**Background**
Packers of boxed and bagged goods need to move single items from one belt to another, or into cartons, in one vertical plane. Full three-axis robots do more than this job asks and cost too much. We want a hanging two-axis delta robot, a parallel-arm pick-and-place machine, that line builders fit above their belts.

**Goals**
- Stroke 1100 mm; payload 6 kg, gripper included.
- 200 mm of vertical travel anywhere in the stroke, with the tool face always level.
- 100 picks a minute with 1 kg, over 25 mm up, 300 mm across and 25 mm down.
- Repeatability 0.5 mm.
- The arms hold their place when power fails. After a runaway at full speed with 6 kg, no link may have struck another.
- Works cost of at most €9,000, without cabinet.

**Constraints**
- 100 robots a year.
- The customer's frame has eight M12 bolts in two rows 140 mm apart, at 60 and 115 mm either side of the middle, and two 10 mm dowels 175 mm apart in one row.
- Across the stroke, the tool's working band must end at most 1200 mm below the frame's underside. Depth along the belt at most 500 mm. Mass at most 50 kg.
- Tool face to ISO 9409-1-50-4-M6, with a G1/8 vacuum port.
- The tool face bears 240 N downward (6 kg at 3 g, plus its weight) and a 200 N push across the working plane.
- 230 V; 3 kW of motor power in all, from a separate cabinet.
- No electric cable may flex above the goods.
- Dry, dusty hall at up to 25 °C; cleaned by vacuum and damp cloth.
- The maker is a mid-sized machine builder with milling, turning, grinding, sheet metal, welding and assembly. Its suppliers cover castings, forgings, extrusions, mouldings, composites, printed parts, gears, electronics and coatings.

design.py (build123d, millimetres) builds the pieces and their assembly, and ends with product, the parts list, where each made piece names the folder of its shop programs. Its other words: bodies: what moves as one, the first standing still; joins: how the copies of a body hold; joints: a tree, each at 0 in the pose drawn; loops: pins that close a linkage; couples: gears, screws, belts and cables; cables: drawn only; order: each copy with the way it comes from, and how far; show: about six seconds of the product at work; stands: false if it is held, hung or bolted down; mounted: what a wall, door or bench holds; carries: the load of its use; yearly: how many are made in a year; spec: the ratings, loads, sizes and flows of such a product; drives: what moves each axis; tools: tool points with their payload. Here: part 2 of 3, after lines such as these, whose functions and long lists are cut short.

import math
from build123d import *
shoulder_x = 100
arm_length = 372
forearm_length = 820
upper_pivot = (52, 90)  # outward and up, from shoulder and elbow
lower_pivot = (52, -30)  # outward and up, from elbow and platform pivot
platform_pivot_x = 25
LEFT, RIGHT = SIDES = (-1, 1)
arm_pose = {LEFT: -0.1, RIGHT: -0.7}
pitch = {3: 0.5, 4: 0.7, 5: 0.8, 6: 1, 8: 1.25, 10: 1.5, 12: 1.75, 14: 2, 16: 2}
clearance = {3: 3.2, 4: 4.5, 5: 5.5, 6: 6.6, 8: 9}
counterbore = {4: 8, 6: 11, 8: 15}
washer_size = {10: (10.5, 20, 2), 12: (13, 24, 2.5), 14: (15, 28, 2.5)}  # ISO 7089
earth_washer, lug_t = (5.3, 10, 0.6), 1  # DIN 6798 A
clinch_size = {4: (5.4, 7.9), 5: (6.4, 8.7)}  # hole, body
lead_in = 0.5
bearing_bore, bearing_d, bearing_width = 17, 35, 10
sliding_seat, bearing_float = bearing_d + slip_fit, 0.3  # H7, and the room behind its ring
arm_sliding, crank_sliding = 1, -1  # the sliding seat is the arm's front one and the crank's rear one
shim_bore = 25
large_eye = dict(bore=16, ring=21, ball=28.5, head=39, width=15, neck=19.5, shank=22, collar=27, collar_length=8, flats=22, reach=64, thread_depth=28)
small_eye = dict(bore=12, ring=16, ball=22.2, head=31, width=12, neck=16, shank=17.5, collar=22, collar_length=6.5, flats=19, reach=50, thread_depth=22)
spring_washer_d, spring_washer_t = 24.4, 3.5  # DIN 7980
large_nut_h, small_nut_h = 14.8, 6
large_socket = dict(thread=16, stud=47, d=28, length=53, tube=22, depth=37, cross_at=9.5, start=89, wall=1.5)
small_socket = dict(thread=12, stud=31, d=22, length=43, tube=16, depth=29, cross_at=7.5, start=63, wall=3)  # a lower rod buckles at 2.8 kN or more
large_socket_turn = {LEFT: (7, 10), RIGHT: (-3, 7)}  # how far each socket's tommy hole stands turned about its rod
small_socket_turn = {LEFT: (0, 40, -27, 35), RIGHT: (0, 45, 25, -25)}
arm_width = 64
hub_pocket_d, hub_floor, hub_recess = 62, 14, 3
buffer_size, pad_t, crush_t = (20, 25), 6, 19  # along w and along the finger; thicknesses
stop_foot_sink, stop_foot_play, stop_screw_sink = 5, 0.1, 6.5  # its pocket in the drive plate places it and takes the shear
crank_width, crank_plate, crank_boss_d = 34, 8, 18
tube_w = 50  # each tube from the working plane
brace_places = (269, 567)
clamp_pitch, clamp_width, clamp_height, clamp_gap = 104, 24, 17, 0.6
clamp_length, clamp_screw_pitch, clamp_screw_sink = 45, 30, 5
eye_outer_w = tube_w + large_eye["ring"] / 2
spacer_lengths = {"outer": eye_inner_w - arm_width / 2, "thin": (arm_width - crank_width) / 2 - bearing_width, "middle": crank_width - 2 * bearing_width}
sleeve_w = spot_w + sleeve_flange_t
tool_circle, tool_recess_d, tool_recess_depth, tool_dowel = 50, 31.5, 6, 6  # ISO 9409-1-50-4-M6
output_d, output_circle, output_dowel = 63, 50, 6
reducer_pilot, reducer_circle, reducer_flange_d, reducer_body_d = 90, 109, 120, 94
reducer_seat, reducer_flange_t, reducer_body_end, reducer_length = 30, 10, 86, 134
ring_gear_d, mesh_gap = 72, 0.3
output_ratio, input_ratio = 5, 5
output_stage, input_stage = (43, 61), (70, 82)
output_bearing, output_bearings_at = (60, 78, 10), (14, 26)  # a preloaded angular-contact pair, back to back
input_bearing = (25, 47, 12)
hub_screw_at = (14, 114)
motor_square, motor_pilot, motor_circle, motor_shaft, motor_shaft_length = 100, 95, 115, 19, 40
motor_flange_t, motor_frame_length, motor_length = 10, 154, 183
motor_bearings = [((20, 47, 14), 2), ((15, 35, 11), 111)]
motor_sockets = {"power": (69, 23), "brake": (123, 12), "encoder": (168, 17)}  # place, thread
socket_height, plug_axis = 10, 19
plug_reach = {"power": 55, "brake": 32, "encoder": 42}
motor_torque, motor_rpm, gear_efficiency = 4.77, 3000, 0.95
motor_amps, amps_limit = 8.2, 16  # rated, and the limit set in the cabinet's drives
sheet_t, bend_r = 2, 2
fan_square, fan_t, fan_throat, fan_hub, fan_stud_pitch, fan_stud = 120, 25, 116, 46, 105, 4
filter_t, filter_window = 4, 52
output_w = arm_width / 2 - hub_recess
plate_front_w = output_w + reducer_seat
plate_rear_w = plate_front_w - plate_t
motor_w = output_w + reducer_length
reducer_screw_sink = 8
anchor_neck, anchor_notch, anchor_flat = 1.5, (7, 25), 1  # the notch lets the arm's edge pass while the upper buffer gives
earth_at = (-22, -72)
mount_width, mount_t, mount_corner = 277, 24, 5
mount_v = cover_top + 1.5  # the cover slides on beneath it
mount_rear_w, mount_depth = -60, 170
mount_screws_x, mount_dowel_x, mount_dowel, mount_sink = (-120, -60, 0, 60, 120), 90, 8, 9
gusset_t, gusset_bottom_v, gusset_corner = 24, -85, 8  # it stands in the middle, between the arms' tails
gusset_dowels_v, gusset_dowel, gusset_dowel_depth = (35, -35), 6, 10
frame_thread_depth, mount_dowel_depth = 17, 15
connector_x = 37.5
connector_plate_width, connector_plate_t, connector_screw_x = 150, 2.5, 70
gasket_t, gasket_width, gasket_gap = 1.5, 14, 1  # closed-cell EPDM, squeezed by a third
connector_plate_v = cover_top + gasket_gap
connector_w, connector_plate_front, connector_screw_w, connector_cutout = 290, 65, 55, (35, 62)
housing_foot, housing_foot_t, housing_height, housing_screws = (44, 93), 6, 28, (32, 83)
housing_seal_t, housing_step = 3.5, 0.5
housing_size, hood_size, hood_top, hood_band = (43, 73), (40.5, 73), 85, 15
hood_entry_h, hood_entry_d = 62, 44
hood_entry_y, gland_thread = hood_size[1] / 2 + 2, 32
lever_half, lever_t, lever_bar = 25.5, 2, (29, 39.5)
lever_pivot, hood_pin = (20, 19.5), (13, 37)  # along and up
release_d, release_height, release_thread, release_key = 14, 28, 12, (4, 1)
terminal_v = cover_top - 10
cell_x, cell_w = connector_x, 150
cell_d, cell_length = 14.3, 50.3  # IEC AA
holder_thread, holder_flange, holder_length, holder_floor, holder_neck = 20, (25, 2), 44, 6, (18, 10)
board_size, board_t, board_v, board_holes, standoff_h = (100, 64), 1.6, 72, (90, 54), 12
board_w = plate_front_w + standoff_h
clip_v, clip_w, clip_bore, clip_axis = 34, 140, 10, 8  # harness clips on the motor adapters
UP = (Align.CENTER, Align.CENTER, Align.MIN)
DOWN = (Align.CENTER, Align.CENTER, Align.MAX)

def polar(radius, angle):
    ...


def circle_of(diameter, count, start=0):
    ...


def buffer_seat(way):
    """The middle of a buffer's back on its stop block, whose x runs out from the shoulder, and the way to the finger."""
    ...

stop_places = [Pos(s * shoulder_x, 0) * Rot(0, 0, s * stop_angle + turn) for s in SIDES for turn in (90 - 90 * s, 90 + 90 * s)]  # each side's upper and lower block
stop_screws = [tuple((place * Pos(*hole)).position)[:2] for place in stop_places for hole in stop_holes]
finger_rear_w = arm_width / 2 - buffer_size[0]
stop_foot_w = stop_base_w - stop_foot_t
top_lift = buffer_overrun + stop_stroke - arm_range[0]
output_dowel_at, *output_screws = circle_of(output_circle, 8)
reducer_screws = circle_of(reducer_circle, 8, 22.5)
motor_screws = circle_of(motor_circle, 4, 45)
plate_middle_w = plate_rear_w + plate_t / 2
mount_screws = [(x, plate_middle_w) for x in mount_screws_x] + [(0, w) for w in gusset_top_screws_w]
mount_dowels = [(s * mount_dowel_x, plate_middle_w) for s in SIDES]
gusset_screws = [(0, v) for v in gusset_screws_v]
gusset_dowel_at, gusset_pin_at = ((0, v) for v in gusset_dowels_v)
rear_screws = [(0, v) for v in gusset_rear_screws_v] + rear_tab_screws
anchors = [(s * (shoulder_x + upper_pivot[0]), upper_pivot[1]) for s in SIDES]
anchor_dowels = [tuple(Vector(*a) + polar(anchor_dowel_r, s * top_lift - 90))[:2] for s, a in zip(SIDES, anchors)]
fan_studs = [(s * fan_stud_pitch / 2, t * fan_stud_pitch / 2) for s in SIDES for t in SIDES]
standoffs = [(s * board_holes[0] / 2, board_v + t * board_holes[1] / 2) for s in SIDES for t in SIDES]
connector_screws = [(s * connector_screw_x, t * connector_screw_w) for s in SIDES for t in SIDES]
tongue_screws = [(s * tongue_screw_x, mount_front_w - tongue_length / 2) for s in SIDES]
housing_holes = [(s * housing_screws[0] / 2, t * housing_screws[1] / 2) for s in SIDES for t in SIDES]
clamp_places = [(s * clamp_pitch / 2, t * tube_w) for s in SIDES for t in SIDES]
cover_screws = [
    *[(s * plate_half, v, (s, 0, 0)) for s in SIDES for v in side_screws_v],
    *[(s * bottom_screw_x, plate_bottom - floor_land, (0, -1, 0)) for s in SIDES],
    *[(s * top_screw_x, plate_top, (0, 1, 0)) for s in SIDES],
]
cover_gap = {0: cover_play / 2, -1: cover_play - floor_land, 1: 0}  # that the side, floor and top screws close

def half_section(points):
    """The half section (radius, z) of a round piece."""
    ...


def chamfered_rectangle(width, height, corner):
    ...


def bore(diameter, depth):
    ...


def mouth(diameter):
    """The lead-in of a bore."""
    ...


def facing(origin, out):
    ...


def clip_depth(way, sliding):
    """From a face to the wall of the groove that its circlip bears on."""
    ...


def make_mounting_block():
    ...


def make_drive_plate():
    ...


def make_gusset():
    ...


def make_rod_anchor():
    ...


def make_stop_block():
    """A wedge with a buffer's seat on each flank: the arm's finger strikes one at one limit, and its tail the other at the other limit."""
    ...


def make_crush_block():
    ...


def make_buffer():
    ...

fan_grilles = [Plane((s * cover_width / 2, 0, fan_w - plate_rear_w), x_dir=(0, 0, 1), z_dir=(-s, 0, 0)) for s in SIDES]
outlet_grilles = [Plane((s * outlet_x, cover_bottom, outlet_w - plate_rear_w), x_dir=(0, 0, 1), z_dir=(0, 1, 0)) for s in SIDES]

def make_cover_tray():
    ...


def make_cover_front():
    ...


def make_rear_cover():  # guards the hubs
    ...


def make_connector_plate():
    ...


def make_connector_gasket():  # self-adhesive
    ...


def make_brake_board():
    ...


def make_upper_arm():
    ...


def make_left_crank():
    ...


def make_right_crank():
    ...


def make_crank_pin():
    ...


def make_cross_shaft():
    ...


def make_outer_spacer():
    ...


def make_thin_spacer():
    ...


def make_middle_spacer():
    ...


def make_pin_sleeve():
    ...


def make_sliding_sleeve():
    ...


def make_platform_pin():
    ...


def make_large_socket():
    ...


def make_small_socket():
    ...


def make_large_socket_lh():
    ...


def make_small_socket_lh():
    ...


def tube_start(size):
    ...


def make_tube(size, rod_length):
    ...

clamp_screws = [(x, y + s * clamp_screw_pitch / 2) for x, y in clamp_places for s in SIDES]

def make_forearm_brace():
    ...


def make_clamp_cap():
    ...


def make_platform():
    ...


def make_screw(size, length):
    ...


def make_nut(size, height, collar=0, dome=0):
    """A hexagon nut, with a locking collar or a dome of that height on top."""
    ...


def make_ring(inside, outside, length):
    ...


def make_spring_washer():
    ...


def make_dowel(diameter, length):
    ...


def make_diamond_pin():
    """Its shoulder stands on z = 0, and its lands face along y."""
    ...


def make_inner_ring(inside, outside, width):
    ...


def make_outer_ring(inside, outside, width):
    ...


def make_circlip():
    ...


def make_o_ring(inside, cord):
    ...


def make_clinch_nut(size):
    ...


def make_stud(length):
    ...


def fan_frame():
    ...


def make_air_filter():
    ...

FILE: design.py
def make_fan():
    with BuildPart() as fan:
        extrude(fan_frame(), fan_t)
        Cylinder(fan_throat / 2, fan_t, align=UP, mode=Mode.SUBTRACT)
        with Locations((0, 0, 2)):
            Cylinder(fan_hub / 2, fan_t - 2, align=UP)
        with Locations((0, 0, fan_t)), PolarLocations(0, 4, 45):
            Box(fan_throat / 2 + 1, 4, 3, align=(Align.MIN, Align.CENTER, Align.MAX))
        with Locations((0, 0, fan_t / 2 - 1)), PolarLocations(0, 7):
            Box(fan_throat / 2 - 3, 22, 1.5, rotation=(35, 0, 0), align=(Align.MIN, Align.CENTER, Align.CENTER))
    return fan.part


cell_floor = holder_floor - holder_length
cell_top = cell_floor + cell_length


def make_cell_holder():
    with BuildPart() as holder:
        Cylinder(holder_thread / 2, holder_length, align=DOWN)
        Cylinder(holder_flange[0] / 2, holder_flange[1], align=UP)
        Cylinder(holder_neck[0] / 2, holder_neck[1], align=UP)
        with Locations((0, 0, holder_neck[1])):
            bore(cell_d + 0.7, holder_neck[1] - cell_floor)
    return holder.part


def make_cell_cap():
    with BuildPart() as cap:
        with Locations((0, 0, holder_flange[1])):
            Cylinder(holder_flange[0] / 2 - 1, cell_top, align=UP)
        fillet(cap.edges().group_by(Axis.Z)[-1], 1)
        with Locations((0, 0, cell_top)):
            bore(holder_neck[0], cell_top)
    return cap.part


def make_cell():
    with BuildPart() as cell:
        Cylinder(cell_d / 2, cell_length - 1.2, align=UP)
        chamfer(cell.edges().filter_by(GeomType.CIRCLE), 0.4)
        Cylinder(2.55, cell_length, align=UP)
    return cell.part


def make_standoff():
    with BuildPart() as standoff:
        with BuildSketch():
            RegularPolygon(2.75, 6, major_radius=False)
        extrude(amount=standoff_h)
        Cylinder(1.5, 6, align=DOWN)
        with Locations((0, 0, standoff_h)):
            bore(3, 7)
    return standoff.part


def make_earth_lug():
    with BuildPart() as lug:
        with BuildSketch():
            Circle(5)
            Rectangle(5, 18, align=(Align.CENTER, Align.MIN))
            Circle(2.65, mode=Mode.SUBTRACT)
        extrude(amount=lug_t)
        with Locations(facing((0, 10, 3), (0, 1, 0))):
            Cylinder(2.8, 8, align=UP)
    return lug.part


def make_cable_clip():
    with BuildPart() as clip:
        Box(19, 19, 2, align=UP)
        with Locations((0, 0, clip_axis)):
            Cylinder(clip_bore / 2 + 1.5, 8, rotation=(0, 90, 0))
            Cylinder(clip_bore / 2, 8, rotation=(0, 90, 0), mode=Mode.SUBTRACT)
    return clip.part


def make_cable_gland():
    with BuildPart() as gland:
        with BuildSketch():
            RegularPolygon(18, 6, major_radius=False)
        extrude(amount=5)
        revolve(half_section([(0, -8), (gland_thread / 2, -8), (gland_thread / 2, 0), (17, 0), (17, 22), (13, 28), (0, 28)]), Axis.Z)
        with Locations((0, 0, 28)):
            bore(18, 36)
    return gland.part


def make_rod_end(size):
    """The housing; its shank lies along x."""
    head, shank, neck, reach = size["head"] / 2, size["shank"] / 2, size["neck"], size["reach"]
    tangent = math.degrees(math.atan2(shank, neck) + math.acos(head / math.hypot(shank, neck)))
    collar = reach - size["collar_length"]
    stem = [(0, neck - 1), (shank - 1, neck - 1), (shank, neck + 0.5), (shank, collar), (size["collar"] / 2, collar), (size["collar"] / 2, reach), (0, reach)]
    with BuildPart() as eye:
        with BuildSketch():
            with BuildLine():
                ThreePointArc(polar(head, tangent), (-head, 0), polar(head, -tangent))
                Polyline(polar(head, -tangent), (neck, -shank), (neck, shank), polar(head, tangent))
            make_face()
        extrude(amount=size["width"] / 2, both=True)
        fillet([e for e in eye.edges().filter_by(Plane.XY) if e.center().X < neck - 1], 1.5)
        revolve(half_section(stem).moved(Rot(0, 90, 0)), Axis.X)
        with BuildSketch(Plane.XZ):  # the bevels between the head's faces and the shank
            Polygon((neck - 1, size["width"] / 2), (neck, size["width"] / 2), (neck + shank - size["width"] / 2 + 1, shank + 1), (neck - 1, shank + 1), align=None)
            mirror(about=Plane.XZ)
        extrude(amount=shank, both=True, mode=Mode.SUBTRACT)
        with Locations(*[(reach, 0, s * (size["flats"] / 2 + 2)) for s in SIDES]):
            Box(size["collar_length"], size["collar"], 4, align=(Align.MAX, Align.CENTER, Align.CENTER), mode=Mode.SUBTRACT)
        with Locations(facing((reach, 0, 0), (1, 0, 0))):
            bore(size["bore"], size["thread_depth"])
        Sphere(size["ball"] / 2, mode=Mode.SUBTRACT)
    return eye.part


def make_rod_end_ring(size):
    with BuildPart() as ring:
        Sphere(size["ball"] / 2)
        Box(size["head"], size["head"], size["ring"], mode=Mode.INTERSECT)
        Cylinder(size["bore"] / 2, size["ring"], mode=Mode.SUBTRACT)
    return ring.part


def sun_d(ratio):
    return ring_gear_d / (ratio - 1)


def planet_places(ratio):
    return circle_of((ring_gear_d + sun_d(ratio)) / 2, 3)


planet_pin, seal_at, seal_d, seal_grip = 10, (7, 14), 80, 0.6
o_ring_bore, o_ring_cord, o_ring_groove, pilot_height = 80, 2, (2.7, 1.5), 3


def make_reducer_housing():
    seat, flange_end = output_bearing[1] / 2, reducer_seat + reducer_flange_t
    bearings_end = output_bearings_at[1] + output_bearing[2]
    with BuildPart() as housing:
        revolve(half_section([(seal_d / 2, seal_at[0]), (reducer_pilot / 2 - 1, seal_at[0]), (reducer_pilot / 2, seal_at[0] + 1), (reducer_pilot / 2, reducer_seat), (reducer_flange_d / 2, reducer_seat),
                              (reducer_flange_d / 2, flange_end), (reducer_body_d / 2, flange_end), (reducer_body_d / 2, reducer_body_end), (ring_gear_d / 2, reducer_body_end),
                              (ring_gear_d / 2, bearings_end), (seat, bearings_end), (seat, seal_at[1]), (seal_d / 2, seal_at[1])]), Axis.Z)
        with Locations(*[(x, y, flange_end) for x, y in reducer_screws]):
            bore(6, reducer_flange_t)
    return housing.part


def make_motor_adapter():
    groove = make_ring(o_ring_bore - 0.2, o_ring_bore + 2 * o_ring_groove[0], o_ring_groove[1])
    with BuildPart() as adapter:
        extrude(chamfered_rectangle(motor_square, motor_square, 4).moved(Pos(0, 0, reducer_body_end)), reducer_length - reducer_body_end)
        with Locations((0, 0, reducer_length)):
            bore(motor_pilot, pilot_height)
            mouth(motor_pilot)
            bore(62, reducer_length - reducer_body_end - input_bearing[2])
            bore(input_bearing[1], reducer_length)
            with Locations(*motor_screws):
                bore(8, 18)
        with Locations((0, 0, reducer_length - pilot_height - o_ring_groove[1])):
            add(groove, mode=Mode.SUBTRACT)
        with Locations(facing((hub_screw_at[0], motor_square / 2, hub_screw_at[1]), (0, 1, 0))):
            bore(12, 30)
    return adapter.part


def make_lip_seal():
    shaft, case, width = output_d / 2, seal_d / 2, seal_at[1] - seal_at[0]
    with BuildPart() as seal:
        revolve(half_section([(shaft + 0.8, 0), (case, 0), (case, width), (case - 2, width), (case - 2, 2), (shaft + 2.2, 2), (shaft + 2.2, 5.5), (shaft + 0.3, 5.5), (shaft - seal_grip, 4.9), (shaft - seal_grip, 3.9)]), Axis.Z)
    return seal.part


def make_access_plug():
    with BuildPart() as plug:
        Cylinder(6, 8, align=DOWN)
        Cylinder(8, 2, align=UP)
    return plug.part


def make_output_flange():
    bearings_end = output_bearings_at[1] + output_bearing[2]
    with BuildPart() as flange:
        revolve(half_section([(tool_recess_d / 2, 0), (output_d / 2 - lead_in, 0), (output_d / 2, lead_in), (output_d / 2, seal_at[1]), (output_bearing[0] / 2, seal_at[1]), (output_bearing[0] / 2, bearings_end),
                              (output_bearing[0] / 2 + 2, bearings_end), (output_bearing[0] / 2 + 2, output_stage[0] - 1), (0, output_stage[0] - 1), (0, 6), (tool_recess_d / 2, 6)]), Axis.Z)
        with Locations(*[(x, y, output_stage[0] - 1) for x, y in planet_places(output_ratio)]):
            Cylinder(planet_pin / 2, output_stage[1] - output_stage[0] + 1, align=UP)
        with Locations(*[facing((x, y, 0), (0, 0, -1)) for x, y in output_screws]):
            bore(6, 13)
        with Locations(facing((*output_dowel_at, 0), (0, 0, -1))):
            bore(output_dowel, 8)
    return flange.part


def make_planet(ratio, stage):
    return make_ring(planet_pin, (ring_gear_d - sun_d(ratio)) / 2 - mesh_gap, stage[1] - stage[0])


def make_stage_carrier():
    sun, plate = (sun_d(output_ratio) - mesh_gap) / 2, (output_stage[1] + 2, input_stage[0] - 1)
    with BuildPart() as carrier:
        revolve(half_section([(0, output_stage[0]), (sun, output_stage[0]), (sun, plate[0]), (31, plate[0]), (31, plate[1]), (0, plate[1])]), Axis.Z)
        with Locations(*[(x, y, plate[1]) for x, y in planet_places(input_ratio)]):
            Cylinder(planet_pin / 2, input_stage[1] - plate[1], align=UP)
    return carrier.part


hub_d, hub_from, hub_to, hub_screw_seat = 44, 102, 126, 7


def make_input_hub():
    sun, journal, floor = (sun_d(input_ratio) - mesh_gap) / 2, input_bearing[0] / 2, reducer_length - motor_shaft_length - 1
    with BuildPart() as hub:
        revolve(half_section([(0, input_stage[0]), (sun, input_stage[0]), (sun, reducer_body_end - 2), (journal, reducer_body_end - 2), (journal, hub_from), (hub_d / 2, hub_from), (hub_d / 2, hub_to),
                              (motor_shaft / 2 + lead_in, hub_to), (motor_shaft / 2, hub_to - lead_in), (motor_shaft / 2, floor), (0, floor)]), Axis.Z)
        with Locations((0, 0, hub_from)):
            Box(hub_d, 1.5, hub_to - hub_from, align=(Align.MIN, Align.CENTER, Align.MIN), mode=Mode.SUBTRACT)
        with Locations(facing((hub_screw_at[0], hub_d / 2, hub_screw_at[1]), (0, 1, 0))):
            bore(counterbore[6], hub_d / 2 - hub_screw_seat)
            bore(clearance[6], hub_d / 2)
            bore(6, hub_d)
    return hub.part


# Servo motor with brake and encoder
stator_d, stator_bore, stator_stack, rotor_d, tail_d = 84, 50, (30, 98), 49, 8
winding_r, winding_overhang = (28, 38), 10
brake_body, brake_disc, encoder_body = (124, 144), (144.3, 147.3), (156, 178)


def motor_section():
    with BuildSketch() as section:
        Rectangle(motor_square, motor_square)
        with GridLocations(motor_square, motor_square, 2, 2):
            RectangleRounded(36, 36, 8, mode=Mode.SUBTRACT)
    return section.sketch


def motor_socket(name):
    """A threaded socket on top of the motor."""
    place, thread = motor_sockets[name]
    with Locations(facing((0, motor_square / 2, place), (0, 1, 0))):
        Box(thread + 5, thread + 5, 2, align=UP)
        Cylinder(thread / 2, socket_height, align=UP)
        with Locations((0, 0, socket_height)):
            bore(thread - 4, socket_height - 3)


def make_motor_frame():
    (front, front_at), (rear, rear_at) = motor_bearings
    with BuildPart() as frame:
        extrude(chamfered_rectangle(motor_square, motor_square, 3), motor_flange_t)
        extrude(motor_section(), motor_frame_length)
        Cylinder(motor_pilot / 2, pilot_height, align=DOWN)
        revolve(half_section([(0, -pilot_height), (11, -pilot_height), (11, front_at), (front[1] / 2, front_at), (front[1] / 2, front_at + front[2]), (stator_d / 2, front_at + front[2]), (stator_d / 2, rear_at),
                              (rear[1] / 2, rear_at), (rear[1] / 2, brake_body[0]), (40, brake_body[0]), (40, motor_frame_length), (0, motor_frame_length)]), Axis.Z, mode=Mode.SUBTRACT)
        with Locations(*[(x, y, motor_flange_t) for x, y in motor_screws]):
            bore(clearance[8], motor_flange_t)
        motor_socket("power")
        motor_socket("brake")
    return frame.part


def make_motor_stator():
    (start, end), (inner, outer) = stator_stack, winding_r
    with BuildPart() as stator:
        revolve(half_section([(stator_bore / 2, start), (inner, start), (inner, start - winding_overhang), (outer, start - winding_overhang), (outer, start), (stator_d / 2, start), (stator_d / 2, end),
                              (outer, end), (outer, end + winding_overhang), (inner, end + winding_overhang), (inner, end), (stator_bore / 2, end)]), Axis.Z)
    return stator.part


def make_thermal_protector():
    """A bimetal switch on the rear end winding."""
    with BuildPart() as protector:
        Cylinder(4.5, 2.5, align=UP)
    return protector.part


def make_motor_rotor():
    (front, front_at), (rear, rear_at) = motor_bearings
    steps = [(motor_shaft, 0), (front[0], front_at + front[2]), (26, stator_stack[0]), (rotor_d, stator_stack[1]), (20, rear_at), (rear[0], brake_disc[1] + 1), (tail_d, encoder_body[1] - 6)]
    starts = [-motor_shaft_length] + [end for _, end in steps]
    with BuildPart() as rotor:
        revolve(half_section([(0, starts[0]), *[(d / 2, z) for (d, end), start in zip(steps, starts) for z in (start, end)], (0, starts[-1])]), Axis.Z)
        chamfer(rotor.edges().group_by(Axis.Z)[0], lead_in)
    return rotor.part


def make_motor_brake():
    """Magnet, armature and counter plate, round the disc."""
    with BuildPart() as brake:
        revolve(half_section([(11, brake_body[0]), (39, brake_body[0]), (39, motor_frame_length - 2), (11, motor_frame_length - 2), (11, brake_disc[1] + 0.3), (33, brake_disc[1] + 0.3), (33, brake_body[1]), (11, brake_body[1])]), Axis.Z)
    return brake.part


def make_motor_encoder():
    start, end = encoder_body
    with BuildPart() as encoder:
        revolve(half_section([(5, motor_frame_length - 2), (24, motor_frame_length - 2), (24, end), (0, end), (0, end - 5), (20, end - 5), (20, start + 8), (5, start + 8)]), Axis.Z)
    return encoder.part


def make_encoder_cap():
    with BuildPart() as cap:
        extrude(motor_section().moved(Pos(0, 0, motor_frame_length)), motor_length - motor_frame_length)
        chamfer(cap.edges().group_by(Axis.Z)[-1], 2)
        with Locations((0, 0, motor_length - 3)):
            bore(80, motor_length)
        motor_socket("encoder")
    return cap.part


def make_motor_plug(name):
    """An angled, keyed plug with coupling nut; its lead leaves along x."""
    thread = motor_sockets[name][1]
    with BuildPart() as plug:
        with Locations((0, 0, 3)):
            Cylinder(thread / 2 + 2.5, socket_height - 1, align=UP)
            Cylinder(thread / 2 + 0.5, plug_axis + thread / 2 - 3, align=UP)
        with Locations(facing((0, 0, plug_axis), (1, 0, 0))):
            Cylinder(thread / 4 + 2, plug_reach[name], align=UP)
        with Locations((0, 0, socket_height)):
            bore(thread, socket_height)
    return plug.part


# Heavy-duty connectors: z up from the connector plate
def make_connector_housing():
    with BuildPart() as housing:
        with BuildSketch():
            RectangleRounded(*housing_foot, 4)
        extrude(amount=housing_seal_t)
        with BuildSketch():
            RectangleRounded(*(size - 2 * housing_step for size in housing_foot), 4)
        extrude(amount=housing_foot_t)
        with BuildSketch():
            RectangleRounded(*housing_size, 6)
        extrude(amount=housing_height)
        Box(20, housing_size[1] + 6, housing_foot_t + 2.5, align=UP)
        for side in SIDES:
            with Locations(*[facing((side * housing_size[0] / 2, t * lever_pivot[0], lever_pivot[1]), (side, 0, 0)) for t in SIDES]):
                Cylinder(3.5, lever_half - lever_t - housing_size[0] / 2, align=UP)
                Cylinder(2, lever_half - housing_size[0] / 2, align=UP)
                with Locations((0, 0, lever_half - housing_size[0] / 2)):
                    Cone(4, 2, 2.5, align=UP)
        with BuildSketch():
            RectangleRounded(*connector_cutout, 3)
        extrude(amount=housing_height, mode=Mode.SUBTRACT)
        with Locations(*[(x, y, housing_foot_t) for x, y in housing_holes]):
            bore(clearance[4], housing_foot_t)
    return housing.part


def make_connector_insert():
    with BuildPart() as insert:
        with BuildSketch(Plane.XY.offset(housing_height - 4)):
            RectangleRounded(*connector_cutout, 3)
        extrude(amount=3)
        with Locations((0, 0, terminal_v - connector_plate_v - connector_plate_t)):
            Box(28, 56, housing_height + 24, align=UP)
    return insert.part

def make_connector_hood():
    with BuildPart() as hood:
        with BuildSketch(Plane.XY.offset(housing_height)):
            RectangleRounded(*hood_size, 3)
        extrude(amount=hood_top - housing_height - hood_band)
        with BuildSketch(Plane.XY.offset(hood_top - hood_band)):
            RectangleRounded(housing_foot[0], hood_size[1], 4)
        extrude(amount=hood_band)
        fillet(hood.edges().group_by(Axis.Z)[-1], 1.5)
        with Locations(facing((0, hood_entry_y, hood_entry_h), (0, 1, 0))):
            Cylinder(hood_entry_d / 2 - 0.1, 30, align=DOWN)
            bore(gland_thread, 10)
        with Locations(*[(0, t * hood_pin[0], hood_pin[1]) for t in SIDES]):
            Cylinder(2.5, 2 * lever_half, rotation=(0, 90, 0))
        with BuildSketch(Plane.XY.offset(housing_height)):
            RectangleRounded(*connector_cutout, 3)
        extrude(amount=hood_top - housing_height - 4, mode=Mode.SUBTRACT)
    return hood.part


def make_connector_lever():
    reach = hood_size[1] / 2 + 5
    with BuildPart() as lever:
        with BuildSketch():
            RectangleRounded(2 * lever_half, 2 * reach, 5)
            RectangleRounded(2 * (lever_half - lever_t), 2 * (reach - lever_t), 5 - lever_t, mode=Mode.SUBTRACT)
        extrude(amount=hood_top)
        with BuildSketch(Plane.YZ):
            Polygon((16, 14), (25, 14), (reach - 6, lever_bar[0]), (reach, lever_bar[0]), (reach, lever_bar[1]), (24, lever_bar[1]), (17, 48), (9, 48), (9, 32), (16, 26), align=None)
            for (along, up), d in ((lever_pivot, 4), (hood_pin, 5)):
                with Locations((along - 10, up)):
                    SlotCenterToCenter(20, d, mode=Mode.SUBTRACT)
        extrude(amount=lever_half, both=True, mode=Mode.INTERSECT)
        with Locations((0, reach - lever_t, lever_bar[1])):
            Box(29, 9, lever_t, align=(Align.CENTER, Align.MIN, Align.MIN))
    return lever.part


def make_release_socket():
    with BuildPart() as socket:
        Cone(release_d / 2 + 1.5, release_d / 2, 1.5, align=UP)
        Cylinder(release_d / 2, release_height, align=UP)
        Box(release_key[0], release_d / 2 + release_key[1], release_height, align=(Align.CENTER, Align.MAX, Align.MIN))
        Cylinder(release_thread / 2, connector_plate_v + connector_plate_t - terminal_v, align=DOWN)
        with Locations((0, 0, release_height)):
            with PolarLocations(3.2, 3, 90):
                Cylinder(0.6, 2, align=UP)
    return socket.part


def elbow_of(side, angle):
    reach = polar(arm_length, -angle)
    return Vector(side * (shoulder_x + reach.X), reach.Y)


def platform_of(elbows):
    left, right = (elbows[s] - Vector(s * platform_pivot_x, 0) for s in SIDES)
    span = right - left
    return (left + right) / 2 + span.normalized().rotate(Axis.Z, -90) * math.sqrt(forearm_length**2 - span.length**2 / 4)


def arm_angles(x, v):
    turns = {}
    for side in SIDES:
        out = side * x + platform_pivot_x - shoulder_x
        far = math.hypot(out, v)
        angle = math.atan2(-v, out) - math.acos((arm_length**2 + far**2 - forearm_length**2) / (2 * arm_length * far))
        turns[f"{NAME[side]} shoulder"] = round(math.degrees(angle) - arm_pose[side], 1)
    return turns


NAME = {LEFT: "left", RIGHT: "right"}
FLIP, UPRIGHT = Rot(180, 0, 0), Rot(-90, 0, 0)
shoulder = {s: Vector(s * shoulder_x, 0) for s in SIDES}
elbow = {s: elbow_of(s, arm_pose[s]) for s in SIDES}
platform_at = platform_of(elbow)
wrist = {s: platform_at + Vector(s * platform_pivot_x, 0) for s in SIDES}
upper_offset = {s: Vector(s * upper_pivot[0], upper_pivot[1]) for s in SIDES}
lower_offset = {s: Vector(s * lower_pivot[0], lower_pivot[1]) for s in SIDES}
shoulder_height = small_eye["head"] / 2 - lower_pivot[1] - platform_at.Y
BASE = Pos(0, 0, shoulder_height) * Rot(90, 0, 0)


def at(x, v, w=0):
    return BASE * Pos(x, v, w)


def on(point, w=0):
    return at(point.X, point.Y, w)


def link(start, end, w=0):
    """At a link's first pivot, with x toward its second."""
    return on(start, w) * Rot(0, 0, math.degrees(math.atan2(end.Y - start.Y, end.X - start.X)))


def both_ends(start, end, w=0):
    return [link(start, end, w), link(end, start, w)]


def along(place, distance, turn=0):
    """On a rod's axis, with z along it."""
    return place * Pos(distance, 0, 0) * Rot(0, 90, 0) * Rot(0, 0, turn)


def both_faces(place, w):
    """Front and rear, with z pointing outward."""
    return [place * Pos(0, 0, w), place * FLIP * Pos(0, 0, w)]


def world(x, v, w=0):
    return [round(x, 3), round(-w, 3), round(shoulder_height + v, 3)]


def spot(point, w=0):
    return world(point.X, point.Y, w)


if __name__ == "__main__":
    reducers = [on(shoulder[s], output_w) for s in SIDES]
    motors = [on(shoulder[s], motor_w) for s in SIDES]
    arms = [link(shoulder[s], elbow[s]) for s in SIDES]
    outputs = [arm * Pos(0, 0, output_w) for arm in arms]
    elbows = [on(elbow[s]) for s in SIDES]
    shafts = elbows + [on(wrist[s]) for s in SIDES]
    crank_pivots = [on(elbow[s] + offset[s]) for s in SIDES for offset in (upper_offset, lower_offset)]
    outer_pivots = [on(wrist[s] + lower_offset[s]) for s in SIDES]
    large_ends = [end for s in SIDES for w in (tube_w, -tube_w) for end in both_ends(elbow[s], wrist[s], w)]
    small_ends = [end for s in SIDES for end in both_ends(shoulder[s] + upper_offset[s], elbow[s] + upper_offset[s]) + both_ends(elbow[s] + lower_offset[s], wrist[s] + lower_offset[s])]
    large_turns = [turn for s in SIDES for turn in 2 * large_socket_turn[s]]
    small_turns = [turn for s in SIDES for turn in small_socket_turn[s]]
    large_sockets = [along(e, large_socket["start"], turn) for e, turn in zip(large_ends, large_turns)]
    small_sockets = [along(e, small_socket["start"], turn) for e, turn in zip(small_ends, small_turns)]
    braces = [link(elbow[s], wrist[s]) * Pos(place, 0, 0) * Rot(90 * s, 0, 0) for s in SIDES for place in brace_places]
    bearing_places = [face for width in (arm_width, crank_width) for e in elbows for face in both_faces(e, width / 2 - bearing_width)]
    clip_places = [e * facing((0, 0, way * (width / 2 - clip_depth(way, sliding))), (0, 0, way))
                   for width, sliding in ((arm_width, arm_sliding), (crank_width, crank_sliding)) for e in elbows for way in (1, -1)]
    stops = [BASE * place for place in stop_places]
    buffers = [stop * Pos(0, 0, finger_rear_w + buffer_size[0] / 2) * Plane(middle, x_dir=(0, 0, 1), z_dir=out).location for stop in stops for middle, out in map(buffer_seat, SIDES)]
    fans, outlets = ([at(0, 0, plate_rear_w) * place.location for place in row] for row in (fan_grilles, outlet_grilles))
    mount = at(0, mount_v) * UPRIGHT
    lid = at(0, connector_plate_v, connector_w) * UPRIGHT
    holder = lid * Pos(cell_x, connector_w - cell_w, connector_plate_t)
    connectors = [lid * Pos(s * connector_x, 0, connector_plate_t) for s in SIDES]
    plugs = {name: [m * Pos(0, motor_square / 2, place) * UPRIGHT * Rot(0, 0, 90 + 90 * s) for s, m in zip(SIDES, motors)] for name, (place, _) in motor_sockets.items()}
    eye_face = small_eye["ring"] / 2

    screw = {size: make_screw(*size) for size in [(3, 6), (4, 12), (4, 20), (5, 10), (5, 12), (6, 16), (6, 20), (6, 25), (8, 25), (8, 30), (8, 35)]}
    washer = {size: make_ring(*washer_size[size]) for size in washer_size}
    anchor, arm, crank_pin = make_rod_anchor(), make_upper_arm(), make_crank_pin()
    shaft, platform_pin, sleeve, sliding_sleeve = make_cross_shaft(), make_platform_pin(), make_pin_sleeve(), make_sliding_sleeve()
    outer_spacer, thin_spacer, middle_spacer = make_outer_spacer(), make_thin_spacer(), make_middle_spacer()
    big_socket, little_socket, brace, cap = make_large_socket(), make_small_socket(), make_forearm_brace(), make_clamp_cap()
    big_socket_lh, little_socket_lh = make_large_socket_lh(), make_small_socket_lh()
    forearm_tube, upper_tube, lower_tube = make_tube(large_socket, forearm_length), make_tube(small_socket, arm_length), make_tube(small_socket, forearm_length)
    big_eye, big_ring, little_eye, little_ring = make_rod_end(large_eye), make_rod_end_ring(large_eye), make_rod_end(small_eye), make_rod_end_ring(small_eye)
    big_nut, little_nut, spring_washer = make_nut(16, large_nut_h), make_nut(12, small_nut_h), make_spring_washer()
    big_dome, little_dome = make_nut(14, 11.2, dome=16.8), make_nut(10, 8, dome=12)
    pin_nut, anchor_nut = make_nut(10, 8.4, collar=3), make_nut(12, 10.8, collar=3.6)
    inner_ring, outer_ring, circlip = make_inner_ring(bearing_bore, bearing_d, bearing_width), make_outer_ring(bearing_bore, bearing_d, bearing_width), make_circlip()
    shim = make_ring(shim_bore, bearing_d, bearing_float)
    long_dowel, short_dowel, diamond_pin = make_dowel(mount_dowel, 30), make_dowel(gusset_dowel, 20), make_diamond_pin()
    stop_block, crush_block, buffer, standoff = make_stop_block(), make_crush_block(), make_buffer(), make_standoff()
    fan, air_filter, long_stud, short_stud, stud_nut = make_fan(), make_air_filter(), make_stud(35), make_stud(10), make_nut(fan_stud, 3.2)
    clinch_nut = {size: make_clinch_nut(size) for size in clinch_size}
    gear_case, adapter, flange, carrier, hub = make_reducer_housing(), make_motor_adapter(), make_output_flange(), make_stage_carrier(), make_input_hub()
    output_planet, input_planet = make_planet(output_ratio, output_stage), make_planet(input_ratio, input_stage)
    lip_seal, o_ring, access_plug = make_lip_seal(), make_o_ring(o_ring_bore, o_ring_cord), make_access_plug()
    rings = {size: (make_inner_ring(*size), make_outer_ring(*size)) for size in (output_bearing, input_bearing, *[size for size, _ in motor_bearings])}
    (drive_end, drive_end_at), (brake_end, brake_end_at) = motor_bearings
    motor_frame, stator, rotor, brake, encoder, encoder_cap = make_motor_frame(), make_motor_stator(), make_motor_rotor(), make_motor_brake(), make_motor_encoder(), make_encoder_cap()
    friction_disc, code_disc = make_ring(brake_end[0], 62, brake_disc[1] - brake_disc[0]), make_ring(tail_d, 36, 1.5)
    plug, protector = {name: make_motor_plug(name) for name in motor_sockets}, make_thermal_protector()
    gland, cable_clip = make_cable_gland(), make_cable_clip()
    housing, insert, hood, lever = make_connector_housing(), make_connector_insert(), make_connector_hood(), make_connector_lever()

    assembly = Compound(children=[
        mount * make_mounting_block(),  # Mounting block-1
        at(0, 0, plate_rear_w) * make_drive_plate(),  # Drive plate-1
        at(gusset_t / 2, 0) * Rot(0, -90, 0) * make_gusset(),  # Gusset-1
        at(*gusset_dowel_at, plate_rear_w - gusset_dowel_depth) * short_dowel,  # Gusset dowel-1
        at(*gusset_pin_at, plate_rear_w) * FLIP * Rot(0, 0, 90) * diamond_pin,  # Gusset diamond pin-1
        *[mount * Pos(x, -w, -mount_dowel_depth) * long_dowel for x, w in mount_dowels],  # Mount dowel
        *[mount * Pos(x, -w, mount_t - mount_sink) * screw[8, 30] for x, w in mount_screws],  # Mount screw
        *[at(x, v, plate_front_w) * screw[8, 35] for x, v in gusset_screws],  # Gusset screw
        *[at(x, v, eye_face) * Rot(0, 0, s * top_lift) * anchor for s, (x, v) in zip(SIDES, anchors)],  # Rod anchor
        *[at(x, v, eye_face + anchor_notch[1] + 1) * short_dowel for x, v in anchor_dowels],  # Anchor dowel
        *[at(x, v, plate_front_w) * washer[12] for x, v in anchors],  # Anchor washer
        *[at(x, v, plate_front_w + washer_size[12][2]) * anchor_nut for x, v in anchors],  # Anchor nut
        *[stop * stop_block for stop in stops],  # Stop block
        *[at(x, v, stop_foot_w + stop_screw_sink) * FLIP * screw[6, 16] for x, v in stop_screws],  # Stop screw
        *[b * crush_block for b in buffers],  # Crush block
        *[b * Pos(0, 0, crush_t) * buffer for b in buffers],  # Buffer
        *[r * gear_case for r in reducers],  # Reducer housing
        *[r * adapter for r in reducers],  # Motor adapter
        *[r * Pos(0, 0, seal_at[0]) * lip_seal for r in reducers],  # Output seal
        *[r * Pos(0, 0, z) * rings[output_bearing][1] for r in reducers for z in output_bearings_at],  # Output bearing outer ring
        *[r * Pos(0, 0, z) * rings[output_bearing][0] for r in reducers for z in output_bearings_at],  # Output bearing inner ring
        *[o * flange for o in outputs],  # Output flange
        *[o * Pos(x, y, output_stage[0]) * output_planet for o in outputs for x, y in planet_places(output_ratio)],  # Output planet
        *[r * carrier for r in reducers],  # Stage carrier
        *[r * Pos(x, y, input_stage[0]) * input_planet for r in reducers for x, y in planet_places(input_ratio)],  # Input planet
        *[r * hub for r in reducers],  # Input hub
        *[r * Pos(hub_screw_at[0], hub_screw_seat, hub_screw_at[1]) * UPRIGHT * screw[6, 20] for r in reducers],  # Hub screw
        *[r * Pos(0, 0, reducer_body_end) * rings[input_bearing][1] for r in reducers],  # Input bearing outer ring
        *[r * Pos(0, 0, reducer_body_end) * rings[input_bearing][0] for r in reducers],  # Input bearing inner ring
        *[r * Pos(hub_screw_at[0], motor_square / 2, hub_screw_at[1]) * UPRIGHT * access_plug for r in reducers],  # Access plug
        *[at(s * shoulder_x + x, v, plate_rear_w + reducer_screw_sink) * FLIP * screw[6, 20] for s in SIDES for x, v in reducer_screws],  # Reducer screw
        *[m * Pos(0, 0, -pilot_height - o_ring_groove[1] / 2) * o_ring for m in motors],  # Motor O-ring
        *[m * motor_frame for m in motors],  # Motor frame
        *[m * stator for m in motors],  # Motor stator
        *[m * Pos(0, sum(winding_r) / 2, stator_stack[1] + winding_overhang) * protector for m in motors],  # Thermal protector
        *[m * rotor for m in motors],  # Motor rotor
        *[m * Pos(0, 0, drive_end_at) * rings[drive_end][1] for m in motors],  # Shaft bearing outer ring
        *[m * Pos(0, 0, drive_end_at) * rings[drive_end][0] for m in motors],  # Shaft bearing inner ring
        *[m * Pos(0, 0, brake_end_at) * rings[brake_end][1] for m in motors],  # Tail bearing outer ring
        *[m * Pos(0, 0, brake_end_at) * rings[brake_end][0] for m in motors],  # Tail bearing inner ring
        *[m * brake for m in motors],  # Brake
        *[m * Pos(0, 0, brake_disc[0]) * friction_disc for m in motors],  # Brake disc
        *[m * encoder for m in motors],  # Encoder
        *[m * Pos(0, 0, encoder_body[0] + 11) * code_disc for m in motors],  # Encoder disc
        *[m * encoder_cap for m in motors],  # Encoder cap
        *[m * Pos(x, y, motor_flange_t) * screw[8, 25] for m in motors for x, y in motor_screws],  # Motor screw
        *[p * plug["power"] for p in plugs["power"]],  # Power plug
        *[p * plug["brake"] for p in plugs["brake"]],  # Brake plug
        *[p * plug["encoder"] for p in plugs["encoder"]],  # Encoder plug
        *[at(x, v, plate_front_w) * standoff for x, v in standoffs],  # Standoff
        at(0, board_v, board_w) * make_brake_board(),  # Brake board-1
        *[at(x, v, board_w + board_t) * screw[3, 6] for x, v in standoffs],  # Board screw
        *[at(s * (shoulder_x - motor_square / 2), clip_v, clip_w) * Rot(0, -90 * s, 0) * cable_clip for s in SIDES],  # Cable clip
        at(*earth_at, plate_front_w) * make_earth_lug(),  # Earth lug-1
        at(*earth_at, plate_front_w + lug_t) * make_ring(*earth_washer),  # Earth washer-1
        at(*earth_at, plate_front_w + lug_t + earth_washer[2]) * screw[5, 12],  # Earth screw-1
        at(0, 0, plate_rear_w) * make_cover_tray(),  # Cover tray-1
        at(0, 0, plate_rear_w) * make_cover_front(),  # Cover front-1
        *[lid * Pos(x, y, -gasket_gap - sheet_t) * FLIP * clinch_nut[5] for x, y in connector_screws],  # Clinch nut
        *[f * Pos(x, y) * long_stud for f in fans for x, y in fan_studs],  # Fan stud
        *[o * Pos(x, y) * short_stud for o in outlets for x, y in fan_studs],  # Filter stud
        *[g * Pos(0, 0, sheet_t) * air_filter for g in fans + outlets],  # Air filter
        *[f * Pos(0, 0, sheet_t + filter_t) * fan for f in fans],  # Fan
        *[f * Pos(x, y, sheet_t + filter_t + fan_t) * stud_nut for f in fans for x, y in fan_studs],  # Fan nut
        *[o * Pos(x, y, sheet_t + filter_t) * stud_nut for o in outlets for x, y in fan_studs],  # Filter nut
        *[BASE * facing((x, v, plate_middle_w), out) * Pos(0, 0, sheet_t + cover_gap[out[1]]) * screw[5, 12] for x, v, out in cover_screws],  # Cover screw
        at(0, 0, mount_rear_w) * make_rear_cover(),  # Rear cover-1
        *[at(x, v, mount_rear_w - sheet_t) * FLIP * screw[5, 12] for x, v in rear_screws],  # Rear cover screw
        lid * make_connector_plate(),  # Connector plate-1
        lid * Pos(0, 0, -gasket_t) * make_connector_gasket(),  # Connector gasket-1
        *[lid * Pos(x, y, connector_plate_t) * screw[5, 10] for x, y in connector_screws],  # Connector plate screw
        *[at(x, connector_plate_v, w) * UPRIGHT * FLIP * screw[5, 12] for x, w in tongue_screws],  # Tongue screw
        *[c * Pos(x, y, -connector_plate_t) * FLIP * clinch_nut[4] for c in connectors for x, y in housing_holes],  # Housing nut
        *[c * housing for c in connectors],  # Connector housing
        *[c * insert for c in connectors],  # Connector insert
        *[c * Pos(x, y, housing_foot_t) * screw[4, 12] for c in connectors for x, y in housing_holes],  # Housing screw
        *[c * hood for c in connectors],  # Connector hood
        *[c * Pos(0, hood_entry_y, hood_entry_h) * UPRIGHT * gland for c in connectors],  # Cable gland
        *[c * Rot(0, 0, turn) * lever for c in connectors for turn in (180, 0)],  # Connector lever
        lid * Pos(0, 0, connector_plate_t) * make_release_socket(),  # Release socket-1
        lid * FLIP * little_nut,  # Release socket nut-1
        holder * make_cell_holder(),  # Cell holder-1
        holder * Pos(0, 0, -connector_plate_t) * FLIP * make_nut(holder_thread, 5),  # Cell holder nut-1
        holder * Pos(0, 0, cell_floor) * make_cell(),  # Encoder cell-1
        holder * make_cell_cap(),  # Cell cap-1
        *[a * arm for a in arms],  # Upper arm
        *[o * Pos(*output_dowel_at) * diamond_pin for o in outputs],  # Arm dowel
        *[o * Pos(x, y, -hub_floor) * FLIP * screw[6, 25] for o in outputs for x, y in output_screws],  # Arm screw
        elbows[0] * make_left_crank(),  # Left crank-1
        elbows[1] * make_right_crank(),  # Right crank-1
        *[b * outer_ring for b in bearing_places],  # Elbow bearing outer ring
        *[b * inner_ring for b in bearing_places],  # Elbow bearing inner ring
        *[place * circlip for place in clip_places],  # Circlip
        *[e * Pos(0, 0, arm_width / 2 - bearing_width - bearing_float) * shim for e in elbows],  # Bearing shim
        *[p * Pos(0, 0, crank_width / 2) * crank_pin for p in crank_pivots],  # Crank pin
        *[p * FLIP * Pos(0, 0, eye_face) * washer[10] for p in crank_pivots + [at(*a) for a in anchors]],  # Pin washer
        *[p * FLIP * Pos(0, 0, eye_face + washer_size[10][2]) * pin_nut for p in crank_pivots + [at(*a) for a in anchors]],  # Pin nut
        *[s * shaft for s in shafts],  # Cross shaft
        *[s * FLIP * Pos(0, 0, arm_width / 2) * outer_spacer for s in shafts],  # Outer spacer
        *[f * thin_spacer for e in elbows for f in both_faces(e, crank_width / 2)],  # Thin spacer
        *[e * Pos(0, 0, -spacer_lengths["middle"] / 2) * middle_spacer for e in elbows],  # Middle spacer
        *[f * washer[14] for s in shafts for f in both_faces(s, eye_outer_w)],  # Shaft washer
        *[f * big_dome for s in shafts for f in both_faces(s, eye_outer_w + washer_size[14][2])],  # Shaft nut
        *[e * big_eye for e in large_ends[::2]],  # Large rod end
        *[e * big_eye for e in large_ends[1::2]],  # Large rod end LH
        *[e * big_ring for e in large_ends[::2]],  # Large eye ring
        *[e * big_ring for e in large_ends[1::2]],  # Large eye ring LH
        *[along(e, large_eye["reach"]) * spring_washer for e in large_ends[::2]],  # Spring washer
        *[along(e, large_eye["reach"]) * spring_washer for e in large_ends[1::2]],  # Spring washer LH
        *[along(e, large_eye["reach"] + spring_washer_t) * big_nut for e in large_ends[::2]],  # Large lock nut
        *[along(e, large_eye["reach"] + spring_washer_t) * big_nut for e in large_ends[1::2]],  # Large lock nut LH
        *[place * big_socket for place in large_sockets[::2]],  # Large socket
        *[place * big_socket_lh for place in large_sockets[1::2]],  # Large socket LH
        *[along(e, tube_start(large_socket)) * forearm_tube for e in large_ends[::2]],  # Forearm tube
        *[b * brace for b in braces],  # Forearm brace
        *[b * Pos(x, y, 0) * cap for b in braces for x, y in clamp_places],  # Clamp cap
        *[b * Pos(x, y, clamp_height - clamp_screw_sink) * screw[4, 20] for b in braces for x, y in clamp_screws],  # Clamp screw
        *[e * little_eye for e in small_ends[::2]],  # Small rod end
        *[e * little_eye for e in small_ends[1::2]],  # Small rod end LH
        *[e * little_ring for e in small_ends[::2]],  # Small eye ring
        *[e * little_ring for e in small_ends[1::2]],  # Small eye ring LH
        *[along(e, small_eye["reach"], 30) * little_nut for e in small_ends[::2]],  # Small lock nut
        *[along(e, small_eye["reach"], 30) * little_nut for e in small_ends[1::2]],  # Small lock nut LH
        *[place * little_socket for place in small_sockets[::2]],  # Small socket
        *[place * little_socket_lh for place in small_sockets[1::2]],  # Small socket LH
        *[along(e, tube_start(small_socket)) * upper_tube for e in small_ends[::4]],  # Upper tube
        *[along(e, tube_start(small_socket)) * lower_tube for e in small_ends[2::4]],  # Lower tube
        on(platform_at) * UPRIGHT * make_platform(),  # Platform-1
        *[p * Pos(0, 0, sleeve_w) * FLIP * sleeve for p in outer_pivots],  # Pin sleeve
        *[p * Pos(0, 0, -sleeve_w) * sliding_sleeve for p in outer_pivots],  # Sliding sleeve
        *[p * platform_pin for p in outer_pivots],  # Platform pin
        *[f * washer[10] for p in outer_pivots for f in both_faces(p, sleeve_w)],  # Platform washer
        *[f * little_dome for p in outer_pivots for f in both_faces(p, sleeve_w + washer_size[10][2])],  # Platform nut
    ])


def copies(name, *numbers):
    return [f"{name}-{n}" for n in numbers]


def every(name, count):
    return copies(name, *range(1, count + 1))


def own(side, *names, each=1, after=0):
    """One side's copies of pieces that both sides have."""
    first = after + each * SIDES.index(side) + 1
    return [copy for name in names for copy in copies(name, *range(first, first + each))]


def one(side, name, k=0, each=1, after=0):
    return own(side, name, each=each, after=after)[k]


def made(folder, material, finish):
    return {"folder": folder, "material": material, "finish": finish}


def bought(name, finish, material, grams, *threads):
    return {"bought": name, "finish": finish, "material": material, "grams": grams, **({"threads": list(threads)} if threads else {})}


def standard(name):
    """A2-70; screws and dome nuts go in with medium threadlocker."""
    return {"bought": name, "finish": "stainless steel"}


def high_tensile(name):
    """Class 12.9, with medium threadlocker."""
    return {"bought": name, "finish": "blackened steel"}


def thread(male, size, start, end, fine=None):
    return {"male": male, "d": size, "pitch": fine or pitch[size], "from": list(start), "to": list(end)}


def socket_thread(name):
    place, size = motor_sockets[name]
    return thread(True, size, (0, motor_square / 2 + 2, place), (0, motor_square / 2 + socket_height, place), 1)


def plug_thread(name):
    return thread(False, motor_sockets[name][1], (0, 0, 3), (0, 0, socket_height), 1)


def eye_thread(size):
    return thread(False, size["bore"], (size["reach"], 0, 0), (size["reach"] - size["thread_depth"], 0, 0))


def tube_grams(size, rod_length):
    return round(1.55e-3 * math.pi * (size["tube"] - size["wall"]) * size["wall"] * (rod_length - 2 * tube_start(size)))


AL, HARD_AL, STAINLESS, SHEET = "aluminium 6061-T6", "aluminium 7075-T6", "stainless steel 303", "aluminium 5052-H32"
PIN_STEEL = "alloy steel 42CrMo4"  # bar as sold, quenched and tempered
DARK, ANODISED, CARBON, GREY = "#3d3d3f paint", "#3d3d3f anodised aluminium", "#353537 plastic", "#b4b4b8 paint"
REDUCER = "planetary gearbox, size 90, two stages, 25:1, flange output, 3 arcmin, 160 Nm rated, 288 Nm peak, 480 Nm emergency stop, 235 Nm tilt"
MOTOR = "AC servo motor 230 V 1.5 kW 3000 rpm, 100 flange, with 24 V 8 Nm brake, multi-turn absolute encoder and thermal protector"
LARGE_EYE, LARGE_EYE_LH, SMALL_EYE, SMALL_EYE_LH = (f"rod end {size}, female M{size}{hand}, ISO 12240-4 K, aluminium, sealed self-aligning bearing" for size in (16, 12) for hand in ("", " left-hand"))
DIAMOND_PIN = "diamond locating pin DIN 6321 C 6 x 7, hardened and ground, head g6, shank 4 n6"
CELL_HOLDER = "panel battery holder AA, sealed screw cap, IP67"
CONNECTOR = "heavy-duty connector 10B, bulkhead housing with coded crimp insert, 18 poles and earth, 500 V 16 A"

pieces = {
    "Mounting block": made("mounting_block", AL, ANODISED),
    "Drive plate": made("drive_plate", AL, ANODISED),
    "Gusset": made("gusset", AL, ANODISED),
    "Rod anchor": made("rod_anchor", PIN_STEEL, "blackened steel"),
    "Stop block": made("stop_block", HARD_AL, ANODISED),
    "Cover tray": made("cover_tray", SHEET, DARK),
    "Cover front": made("cover_front", SHEET, DARK),
    "Rear cover": made("rear_cover", SHEET, DARK),
    "Connector plate": made("connector_plate", SHEET, ANODISED),
    "Connector gasket": made("connector_gasket", "foam", "black rubber"),
    "Brake board": made("brake_board", "FR4", "green plastic"),
    "Upper arm": made("upper_arm", HARD_AL, ANODISED),
    "Left crank": made("left_crank", HARD_AL, ANODISED),
    "Right crank": made("right_crank", HARD_AL, ANODISED),
    "Crank pin": made("crank_pin", PIN_STEEL, "blackened steel"),
    "Cross shaft": made("cross_shaft", STAINLESS, "stainless steel"),
    "Outer spacer": made("outer_spacer", STAINLESS, "stainless steel"),
    "Thin spacer": made("thin_spacer", STAINLESS, "stainless steel"),
    "Middle spacer": made("middle_spacer", STAINLESS, "stainless steel"),
    "Large socket": made("large_socket", HARD_AL, ANODISED),
    "Large socket LH": made("large_socket_lh", HARD_AL, ANODISED),
    "Small socket": made("small_socket", HARD_AL, ANODISED),
    "Small socket LH": made("small_socket_lh", HARD_AL, ANODISED),
    "Forearm brace": made("forearm_brace", AL, ANODISED),
    "Clamp cap": made("clamp_cap", AL, ANODISED),
    "Platform": made("platform", HARD_AL, ANODISED),
    "Pin sleeve": made("pin_sleeve", STAINLESS, "stainless steel"),
    "Sliding sleeve": made("sliding_sleeve", STAINLESS, "stainless steel"),
    "Platform pin": made("platform_pin", STAINLESS, "stainless steel"),
    "Forearm tube": bought("carbon fibre tube 22 x 19, twill, cut to length", CARBON, "carbon fibre", tube_grams(large_socket, forearm_length)),
    "Upper tube": bought("carbon fibre tube 16 x 10, twill, cut short", CARBON, "carbon fibre", tube_grams(small_socket, arm_length)),
    "Lower tube": bought("carbon fibre tube 16 x 10, twill, cut long", CARBON, "carbon fibre", tube_grams(small_socket, forearm_length)),
    "Large rod end": bought(LARGE_EYE, ANODISED, "aluminium", 62, eye_thread(large_eye)),
    "Large eye ring": bought(LARGE_EYE, "steel", "bearing steel", 48),
    "Large rod end LH": bought(LARGE_EYE_LH, ANODISED, "aluminium", 62, eye_thread(large_eye)),
    "Large eye ring LH": bought(LARGE_EYE_LH, "steel", "bearing steel", 48),
    "Small rod end": bought(SMALL_EYE, ANODISED, "aluminium", 34, eye_thread(small_eye)),
    "Small eye ring": bought(SMALL_EYE, "steel", "bearing steel", 24),
    "Small rod end LH": bought(SMALL_EYE_LH, ANODISED, "aluminium", 34, eye_thread(small_eye)),
    "Small eye ring LH": bought(SMALL_EYE_LH, "steel", "bearing steel", 24),
    "Reducer housing": bought(REDUCER, "blackened steel", "steel", 1570, *[thread(False, 6, (x, y, reducer_seat), (x, y, reducer_seat + reducer_flange_t)) for x, y in reducer_screws]),
    "Motor adapter": bought(REDUCER, "aluminium", "aluminium", 620, *[thread(False, 8, (x, y, reducer_length), (x, y, reducer_length - 18)) for x, y in motor_screws]),
    "Output seal": bought(REDUCER, "black rubber", "rubber FKM", 20),
    "Output bearing outer ring": bought(REDUCER, "steel", "bearing steel", 65),
    "Output bearing inner ring": bought(REDUCER, "steel", "bearing steel", 40),
    "Output flange": bought(REDUCER, "steel", "steel", 820, *[thread(False, 6, (x, y, 0), (x, y, 13)) for x, y in output_screws]),
    "Output planet": bought(REDUCER, "steel", "steel", 65),
    "Stage carrier": bought(REDUCER, "steel", "steel", 200),
    "Input planet": bought(REDUCER, "steel", "steel", 45),
    "Input hub": bought(REDUCER, "steel", "steel", 240, thread(False, 6, (hub_screw_at[0], -1, hub_screw_at[1]), (hub_screw_at[0], -14, hub_screw_at[1]))),
    "Input bearing outer ring": bought(REDUCER, "steel", "bearing steel", 50),
    "Input bearing inner ring": bought(REDUCER, "steel", "bearing steel", 30),
    "Motor frame": bought(MOTOR, "black paint", "aluminium", 1400, socket_thread("power"), socket_thread("brake")),
    "Motor stator": bought(MOTOR, "copper", "steel", 2000),
    "Thermal protector": bought(MOTOR, "white plastic", "plastic", 1),

    "Motor rotor": bought(MOTOR, "steel", "steel", 1200),
    "Shaft bearing outer ring": bought(MOTOR, "steel", "bearing steel", 70),
    "Shaft bearing inner ring": bought(MOTOR, "steel", "bearing steel", 35),
    "Tail bearing outer ring": bought(MOTOR, "steel", "bearing steel", 30),
    "Tail bearing inner ring": bought(MOTOR, "steel", "bearing steel", 15),
    "Brake": bought(MOTOR, "zinc steel", "steel", 650),
    "Brake disc": bought(MOTOR, "brown plastic", "friction lining", 25),
    "Encoder": bought(MOTOR, "green plastic", "plastic", 55),
    "Encoder disc": bought(MOTOR, "chrome", "glass", 5),
    "Encoder cap": bought(MOTOR, "black paint", "aluminium", 160, socket_thread("encoder")),
    "Power plug": bought("angled plug M23, keyed, 4 poles, 630 V 30 A", "chrome", "zinc", 95, plug_thread("power")),
    "Brake plug": bought("angled plug M12, keyed, 2 poles, 60 V 4 A", "black plastic", "PA6", 18, plug_thread("brake")),
    "Encoder plug": bought("angled plug M17, keyed, 8 poles, shielded", "chrome", "zinc", 45, plug_thread("encoder")),
    "Access plug": bought("sealing plug 12", "black plastic", "LDPE", 1),
    "Connector housing": bought(CONNECTOR, GREY, "aluminium", 85),
    "Connector insert": bought(CONNECTOR, "light grey plastic", "PC", 60),
    "Connector hood": bought("heavy-duty connector hood 10B, side entry M32", GREY, "aluminium", 170, thread(False, gland_thread, (0, hood_entry_y, hood_entry_h), (0, hood_entry_y - 9, hood_entry_h), 1.5)),
    "Cable gland": bought("cable gland M32 x 1.5", "light grey plastic", "PA6", 25, thread(True, gland_thread, (0, 0, 0), (0, 0, -8), 1.5)),
    "Cable clip": bought("self-adhesive cable clip 10", "black plastic", "PA6", 2),
    "Connector lever": bought("locking clip 10B", GREY, "stainless spring steel 301", 16),
    "Release socket": bought("round panel connector, 3 pins, 60 V 4 A", DARK, "PA6", 12, thread(True, release_thread, (0, 0, 0), (0, 0, -13))),
    "Cell holder": bought(CELL_HOLDER, "black plastic", "PA6", 11, thread(True, holder_thread, (0, 0, 0), (0, 0, -12), 1.5), thread(True, holder_neck[0], (0, 0, holder_flange[1]), (0, 0, holder_neck[1]), 1.5)),
    "Cell cap": bought("screw cap of the battery holder, with seal", "black plastic", "PA6", 4, thread(False, holder_neck[0], (0, 0, holder_flange[1]), (0, 0, cell_top), 1.5)),
    "Cell holder nut": bought("lock nut M20 x 1.5, polyamide", "black plastic", "PA6", 2, thread(False, holder_thread, (0, 0, 0), (0, 0, 5), 1.5)),
    "Encoder cell": bought("primary cell ER14505, AA, 3.6 V 2.4 Ah", "purple plastic", "steel", 18),
    "Fan": bought("axial fan 120 x 25, 24 V 5 W, 160 m3/h, IP54", "black plastic", "PBT-GF30", 160),
    "Air filter": bought("fan filter 120, frame with stainless mesh 0.4", "black plastic", "ABS", 24),
    "Crush block": bought("aluminium honeycomb energy absorber, crush strength 22 MPa, pre-crushed, cut to 20 x 25 x 19", "aluminium", "aluminium", 3.9),
    "Buffer": bought("polyurethane buffer pad 20 x 25 x 6, 90 Shore A", "#c8a028 rubber", "TPU", 3.6),
    "Standoff": bought("hexagon standoff M3x12, male and female", "brass", "brass", 2, thread(True, 3, (0, 0, 0), (0, 0, -6)), thread(False, 3, (0, 0, standoff_h), (0, 0, standoff_h - 7))),
    "Earth lug": bought("ring terminal M5, 2.5 mm2", "zinc steel", "copper", 2),
    "Earth washer": bought("serrated lock washer DIN 6798 A 5.3", "stainless steel", "stainless steel", 0.3),
    "Circlip": {**bought("circlip DIN 472 35 x 1.5", "blackened steel", "spring steel", 3.5), "flexible": True},
    "Bearing shim": bought("shim ring DIN 988 25 x 35 x 0.3", "steel", "steel", 1.1),
    "Spring washer": bought("spring lock washer DIN 7980 16", "stainless steel", "stainless steel", 7),
    "Spring washer LH": bought("spring lock washer DIN 7980 16, for left-hand threads", "stainless steel", "stainless steel", 7),
    "Elbow bearing outer ring": {"bought": "BEARING 6003 2RS C3"},
    "Elbow bearing inner ring": {"bought": "BEARING 6003 2RS C3"},
    "Motor O-ring": {"bought": "ORING 80x2"},
    "Clinch nut": {"bought": "CLINCH M5"},
    "Housing nut": {"bought": "CLINCH M4"},
    "Fan stud": {"bought": "STUD M4x35"},
    "Filter stud": {"bought": "STUD M4x10"},
    "Anchor dowel": {"bought": "ISO2338 6x20"},
    "Mount dowel": {"bought": "ISO2338 8x30"},
    "Gusset dowel": {"bought": "ISO2338 6x20"},
    "Gusset diamond pin": bought(DIAMOND_PIN, "steel", "steel", 1.5),
    "Arm dowel": bought(DIAMOND_PIN, "steel", "steel", 1.5),
    "Mount screw": standard("ISO4762 M8x30"),
    "Gusset screw": standard("ISO4762 M8x35"),
    "Stop screw": standard("ISO4762 M6x16"),
    "Motor screw": high_tensile("ISO4762 M8x25"),
    "Reducer screw": high_tensile("ISO4762 M6x20"),
    "Hub screw": high_tensile("ISO4762 M6x20"),
    "Arm screw": high_tensile("ISO4762 M6x25"),
    "Cover screw": standard("ISO4762 M5x12"),
    "Rear cover screw": standard("ISO4762 M5x12"),
    "Earth screw": standard("ISO4762 M5x12"),
    "Connector plate screw": standard("ISO4762 M5x10"),
    "Tongue screw": standard("ISO4762 M5x12"),
    "Housing screw": standard("ISO4762 M4x12"),
    "Clamp screw": standard("ISO4762 M4x20"),
    "Board screw": standard("ISO4762 M3x6"),
    "Anchor washer": standard("ISO7089 M12"),
    "Pin washer": standard("ISO7089 M10"),
    "Platform washer": standard("ISO7089 M10"),
    "Shaft washer": standard("ISO7089 M14"),
    "Fan nut": standard("ISO4032 M4"),
    "Filter nut": standard("ISO4032 M4"),
    "Anchor nut": standard("ISO7040 M12"),
    "Pin nut": standard("ISO7040 M10"),
    "Platform nut": standard("DIN1587 M10"),
    "Shaft nut": standard("DIN1587 M14"),
    "Large lock nut": standard("ISO4032 M16"),
    "Large lock nut LH": standard("ISO4032 M16 left-hand"),
    "Small lock nut": standard("ISO4035 M12"),
    "Small lock nut LH": standard("ISO4035 M12 left-hand"),
    "Release socket nut": standard("ISO4035 M12"),
}

FRONT, REAR, ABOVE, BELOW = [0, -1, 0], [0, 1, 0], [0, 0, 1], [0, 0, -1]
HANDS = ("", " LH")


def put(names, way, travel):
    return {"put": [names] if isinstance(names, str) else names, "from": way, "travel": travel}


def heading(start, end):
    way = (end - start).normalized()
    return [round(way.X, 6), 0, round(way.Y, 6)]


def stop_group(n, place):
    """A stop block with the crush block and pad bonded to each flank."""
    steps = [{"put": [f"Stop block-{n}"]}]
    for k, way in zip((2 * n - 1, 2 * n), SIDES):
        out = heading(place.position, (place * Pos(buffer_seat(way)[1])).position)
        steps += [put(f"Crush block-{k}", out, 10), put(f"Buffer-{k}", out, 10)]
    return {"group": f"stop {n}", "steps": steps}


def rod_group(name, tube, size, n, start, end):
    """A tube with its bonded sockets, lock nuts and rod ends."""
    steps = [{"put": [tube]}]
    for hand, way in zip(HANDS, (heading(end, start), heading(start, end))):
        steps += [put(f"{size} socket{hand}-{n}", way, 45), put(f"{size} lock nut{hand}-{n}", way, 50), *[put(f"Spring washer{hand}-{n}", way, 35)] * (size == "Large"),
                  put([f"{size} rod end{hand}-{n}", f"{size} eye ring{hand}-{n}"], way, 30)]
    return {"group": name, "steps": steps}


def rod_fittings(size, *numbers):
    names = [f"{size} rod end", f"{size} lock nut", f"{size} socket", *["Spring washer"] * (size == "Large")]
    return [copy for name in names for hand in HANDS for copy in copies(name + hand, *numbers)]


def bearing(n):
    return [f"Elbow bearing outer ring-{n}", f"Elbow bearing inner ring-{n}"]


ratio = output_ratio * input_ratio
rated_torque = motor_torque * ratio * gear_efficiency
peak_torque = rated_torque * amps_limit / motor_amps

bodies = {"frame": ["Mounting block-1"], "platform": ["Platform-1"]}
joints, loops, couples, drives = [], [], [], []
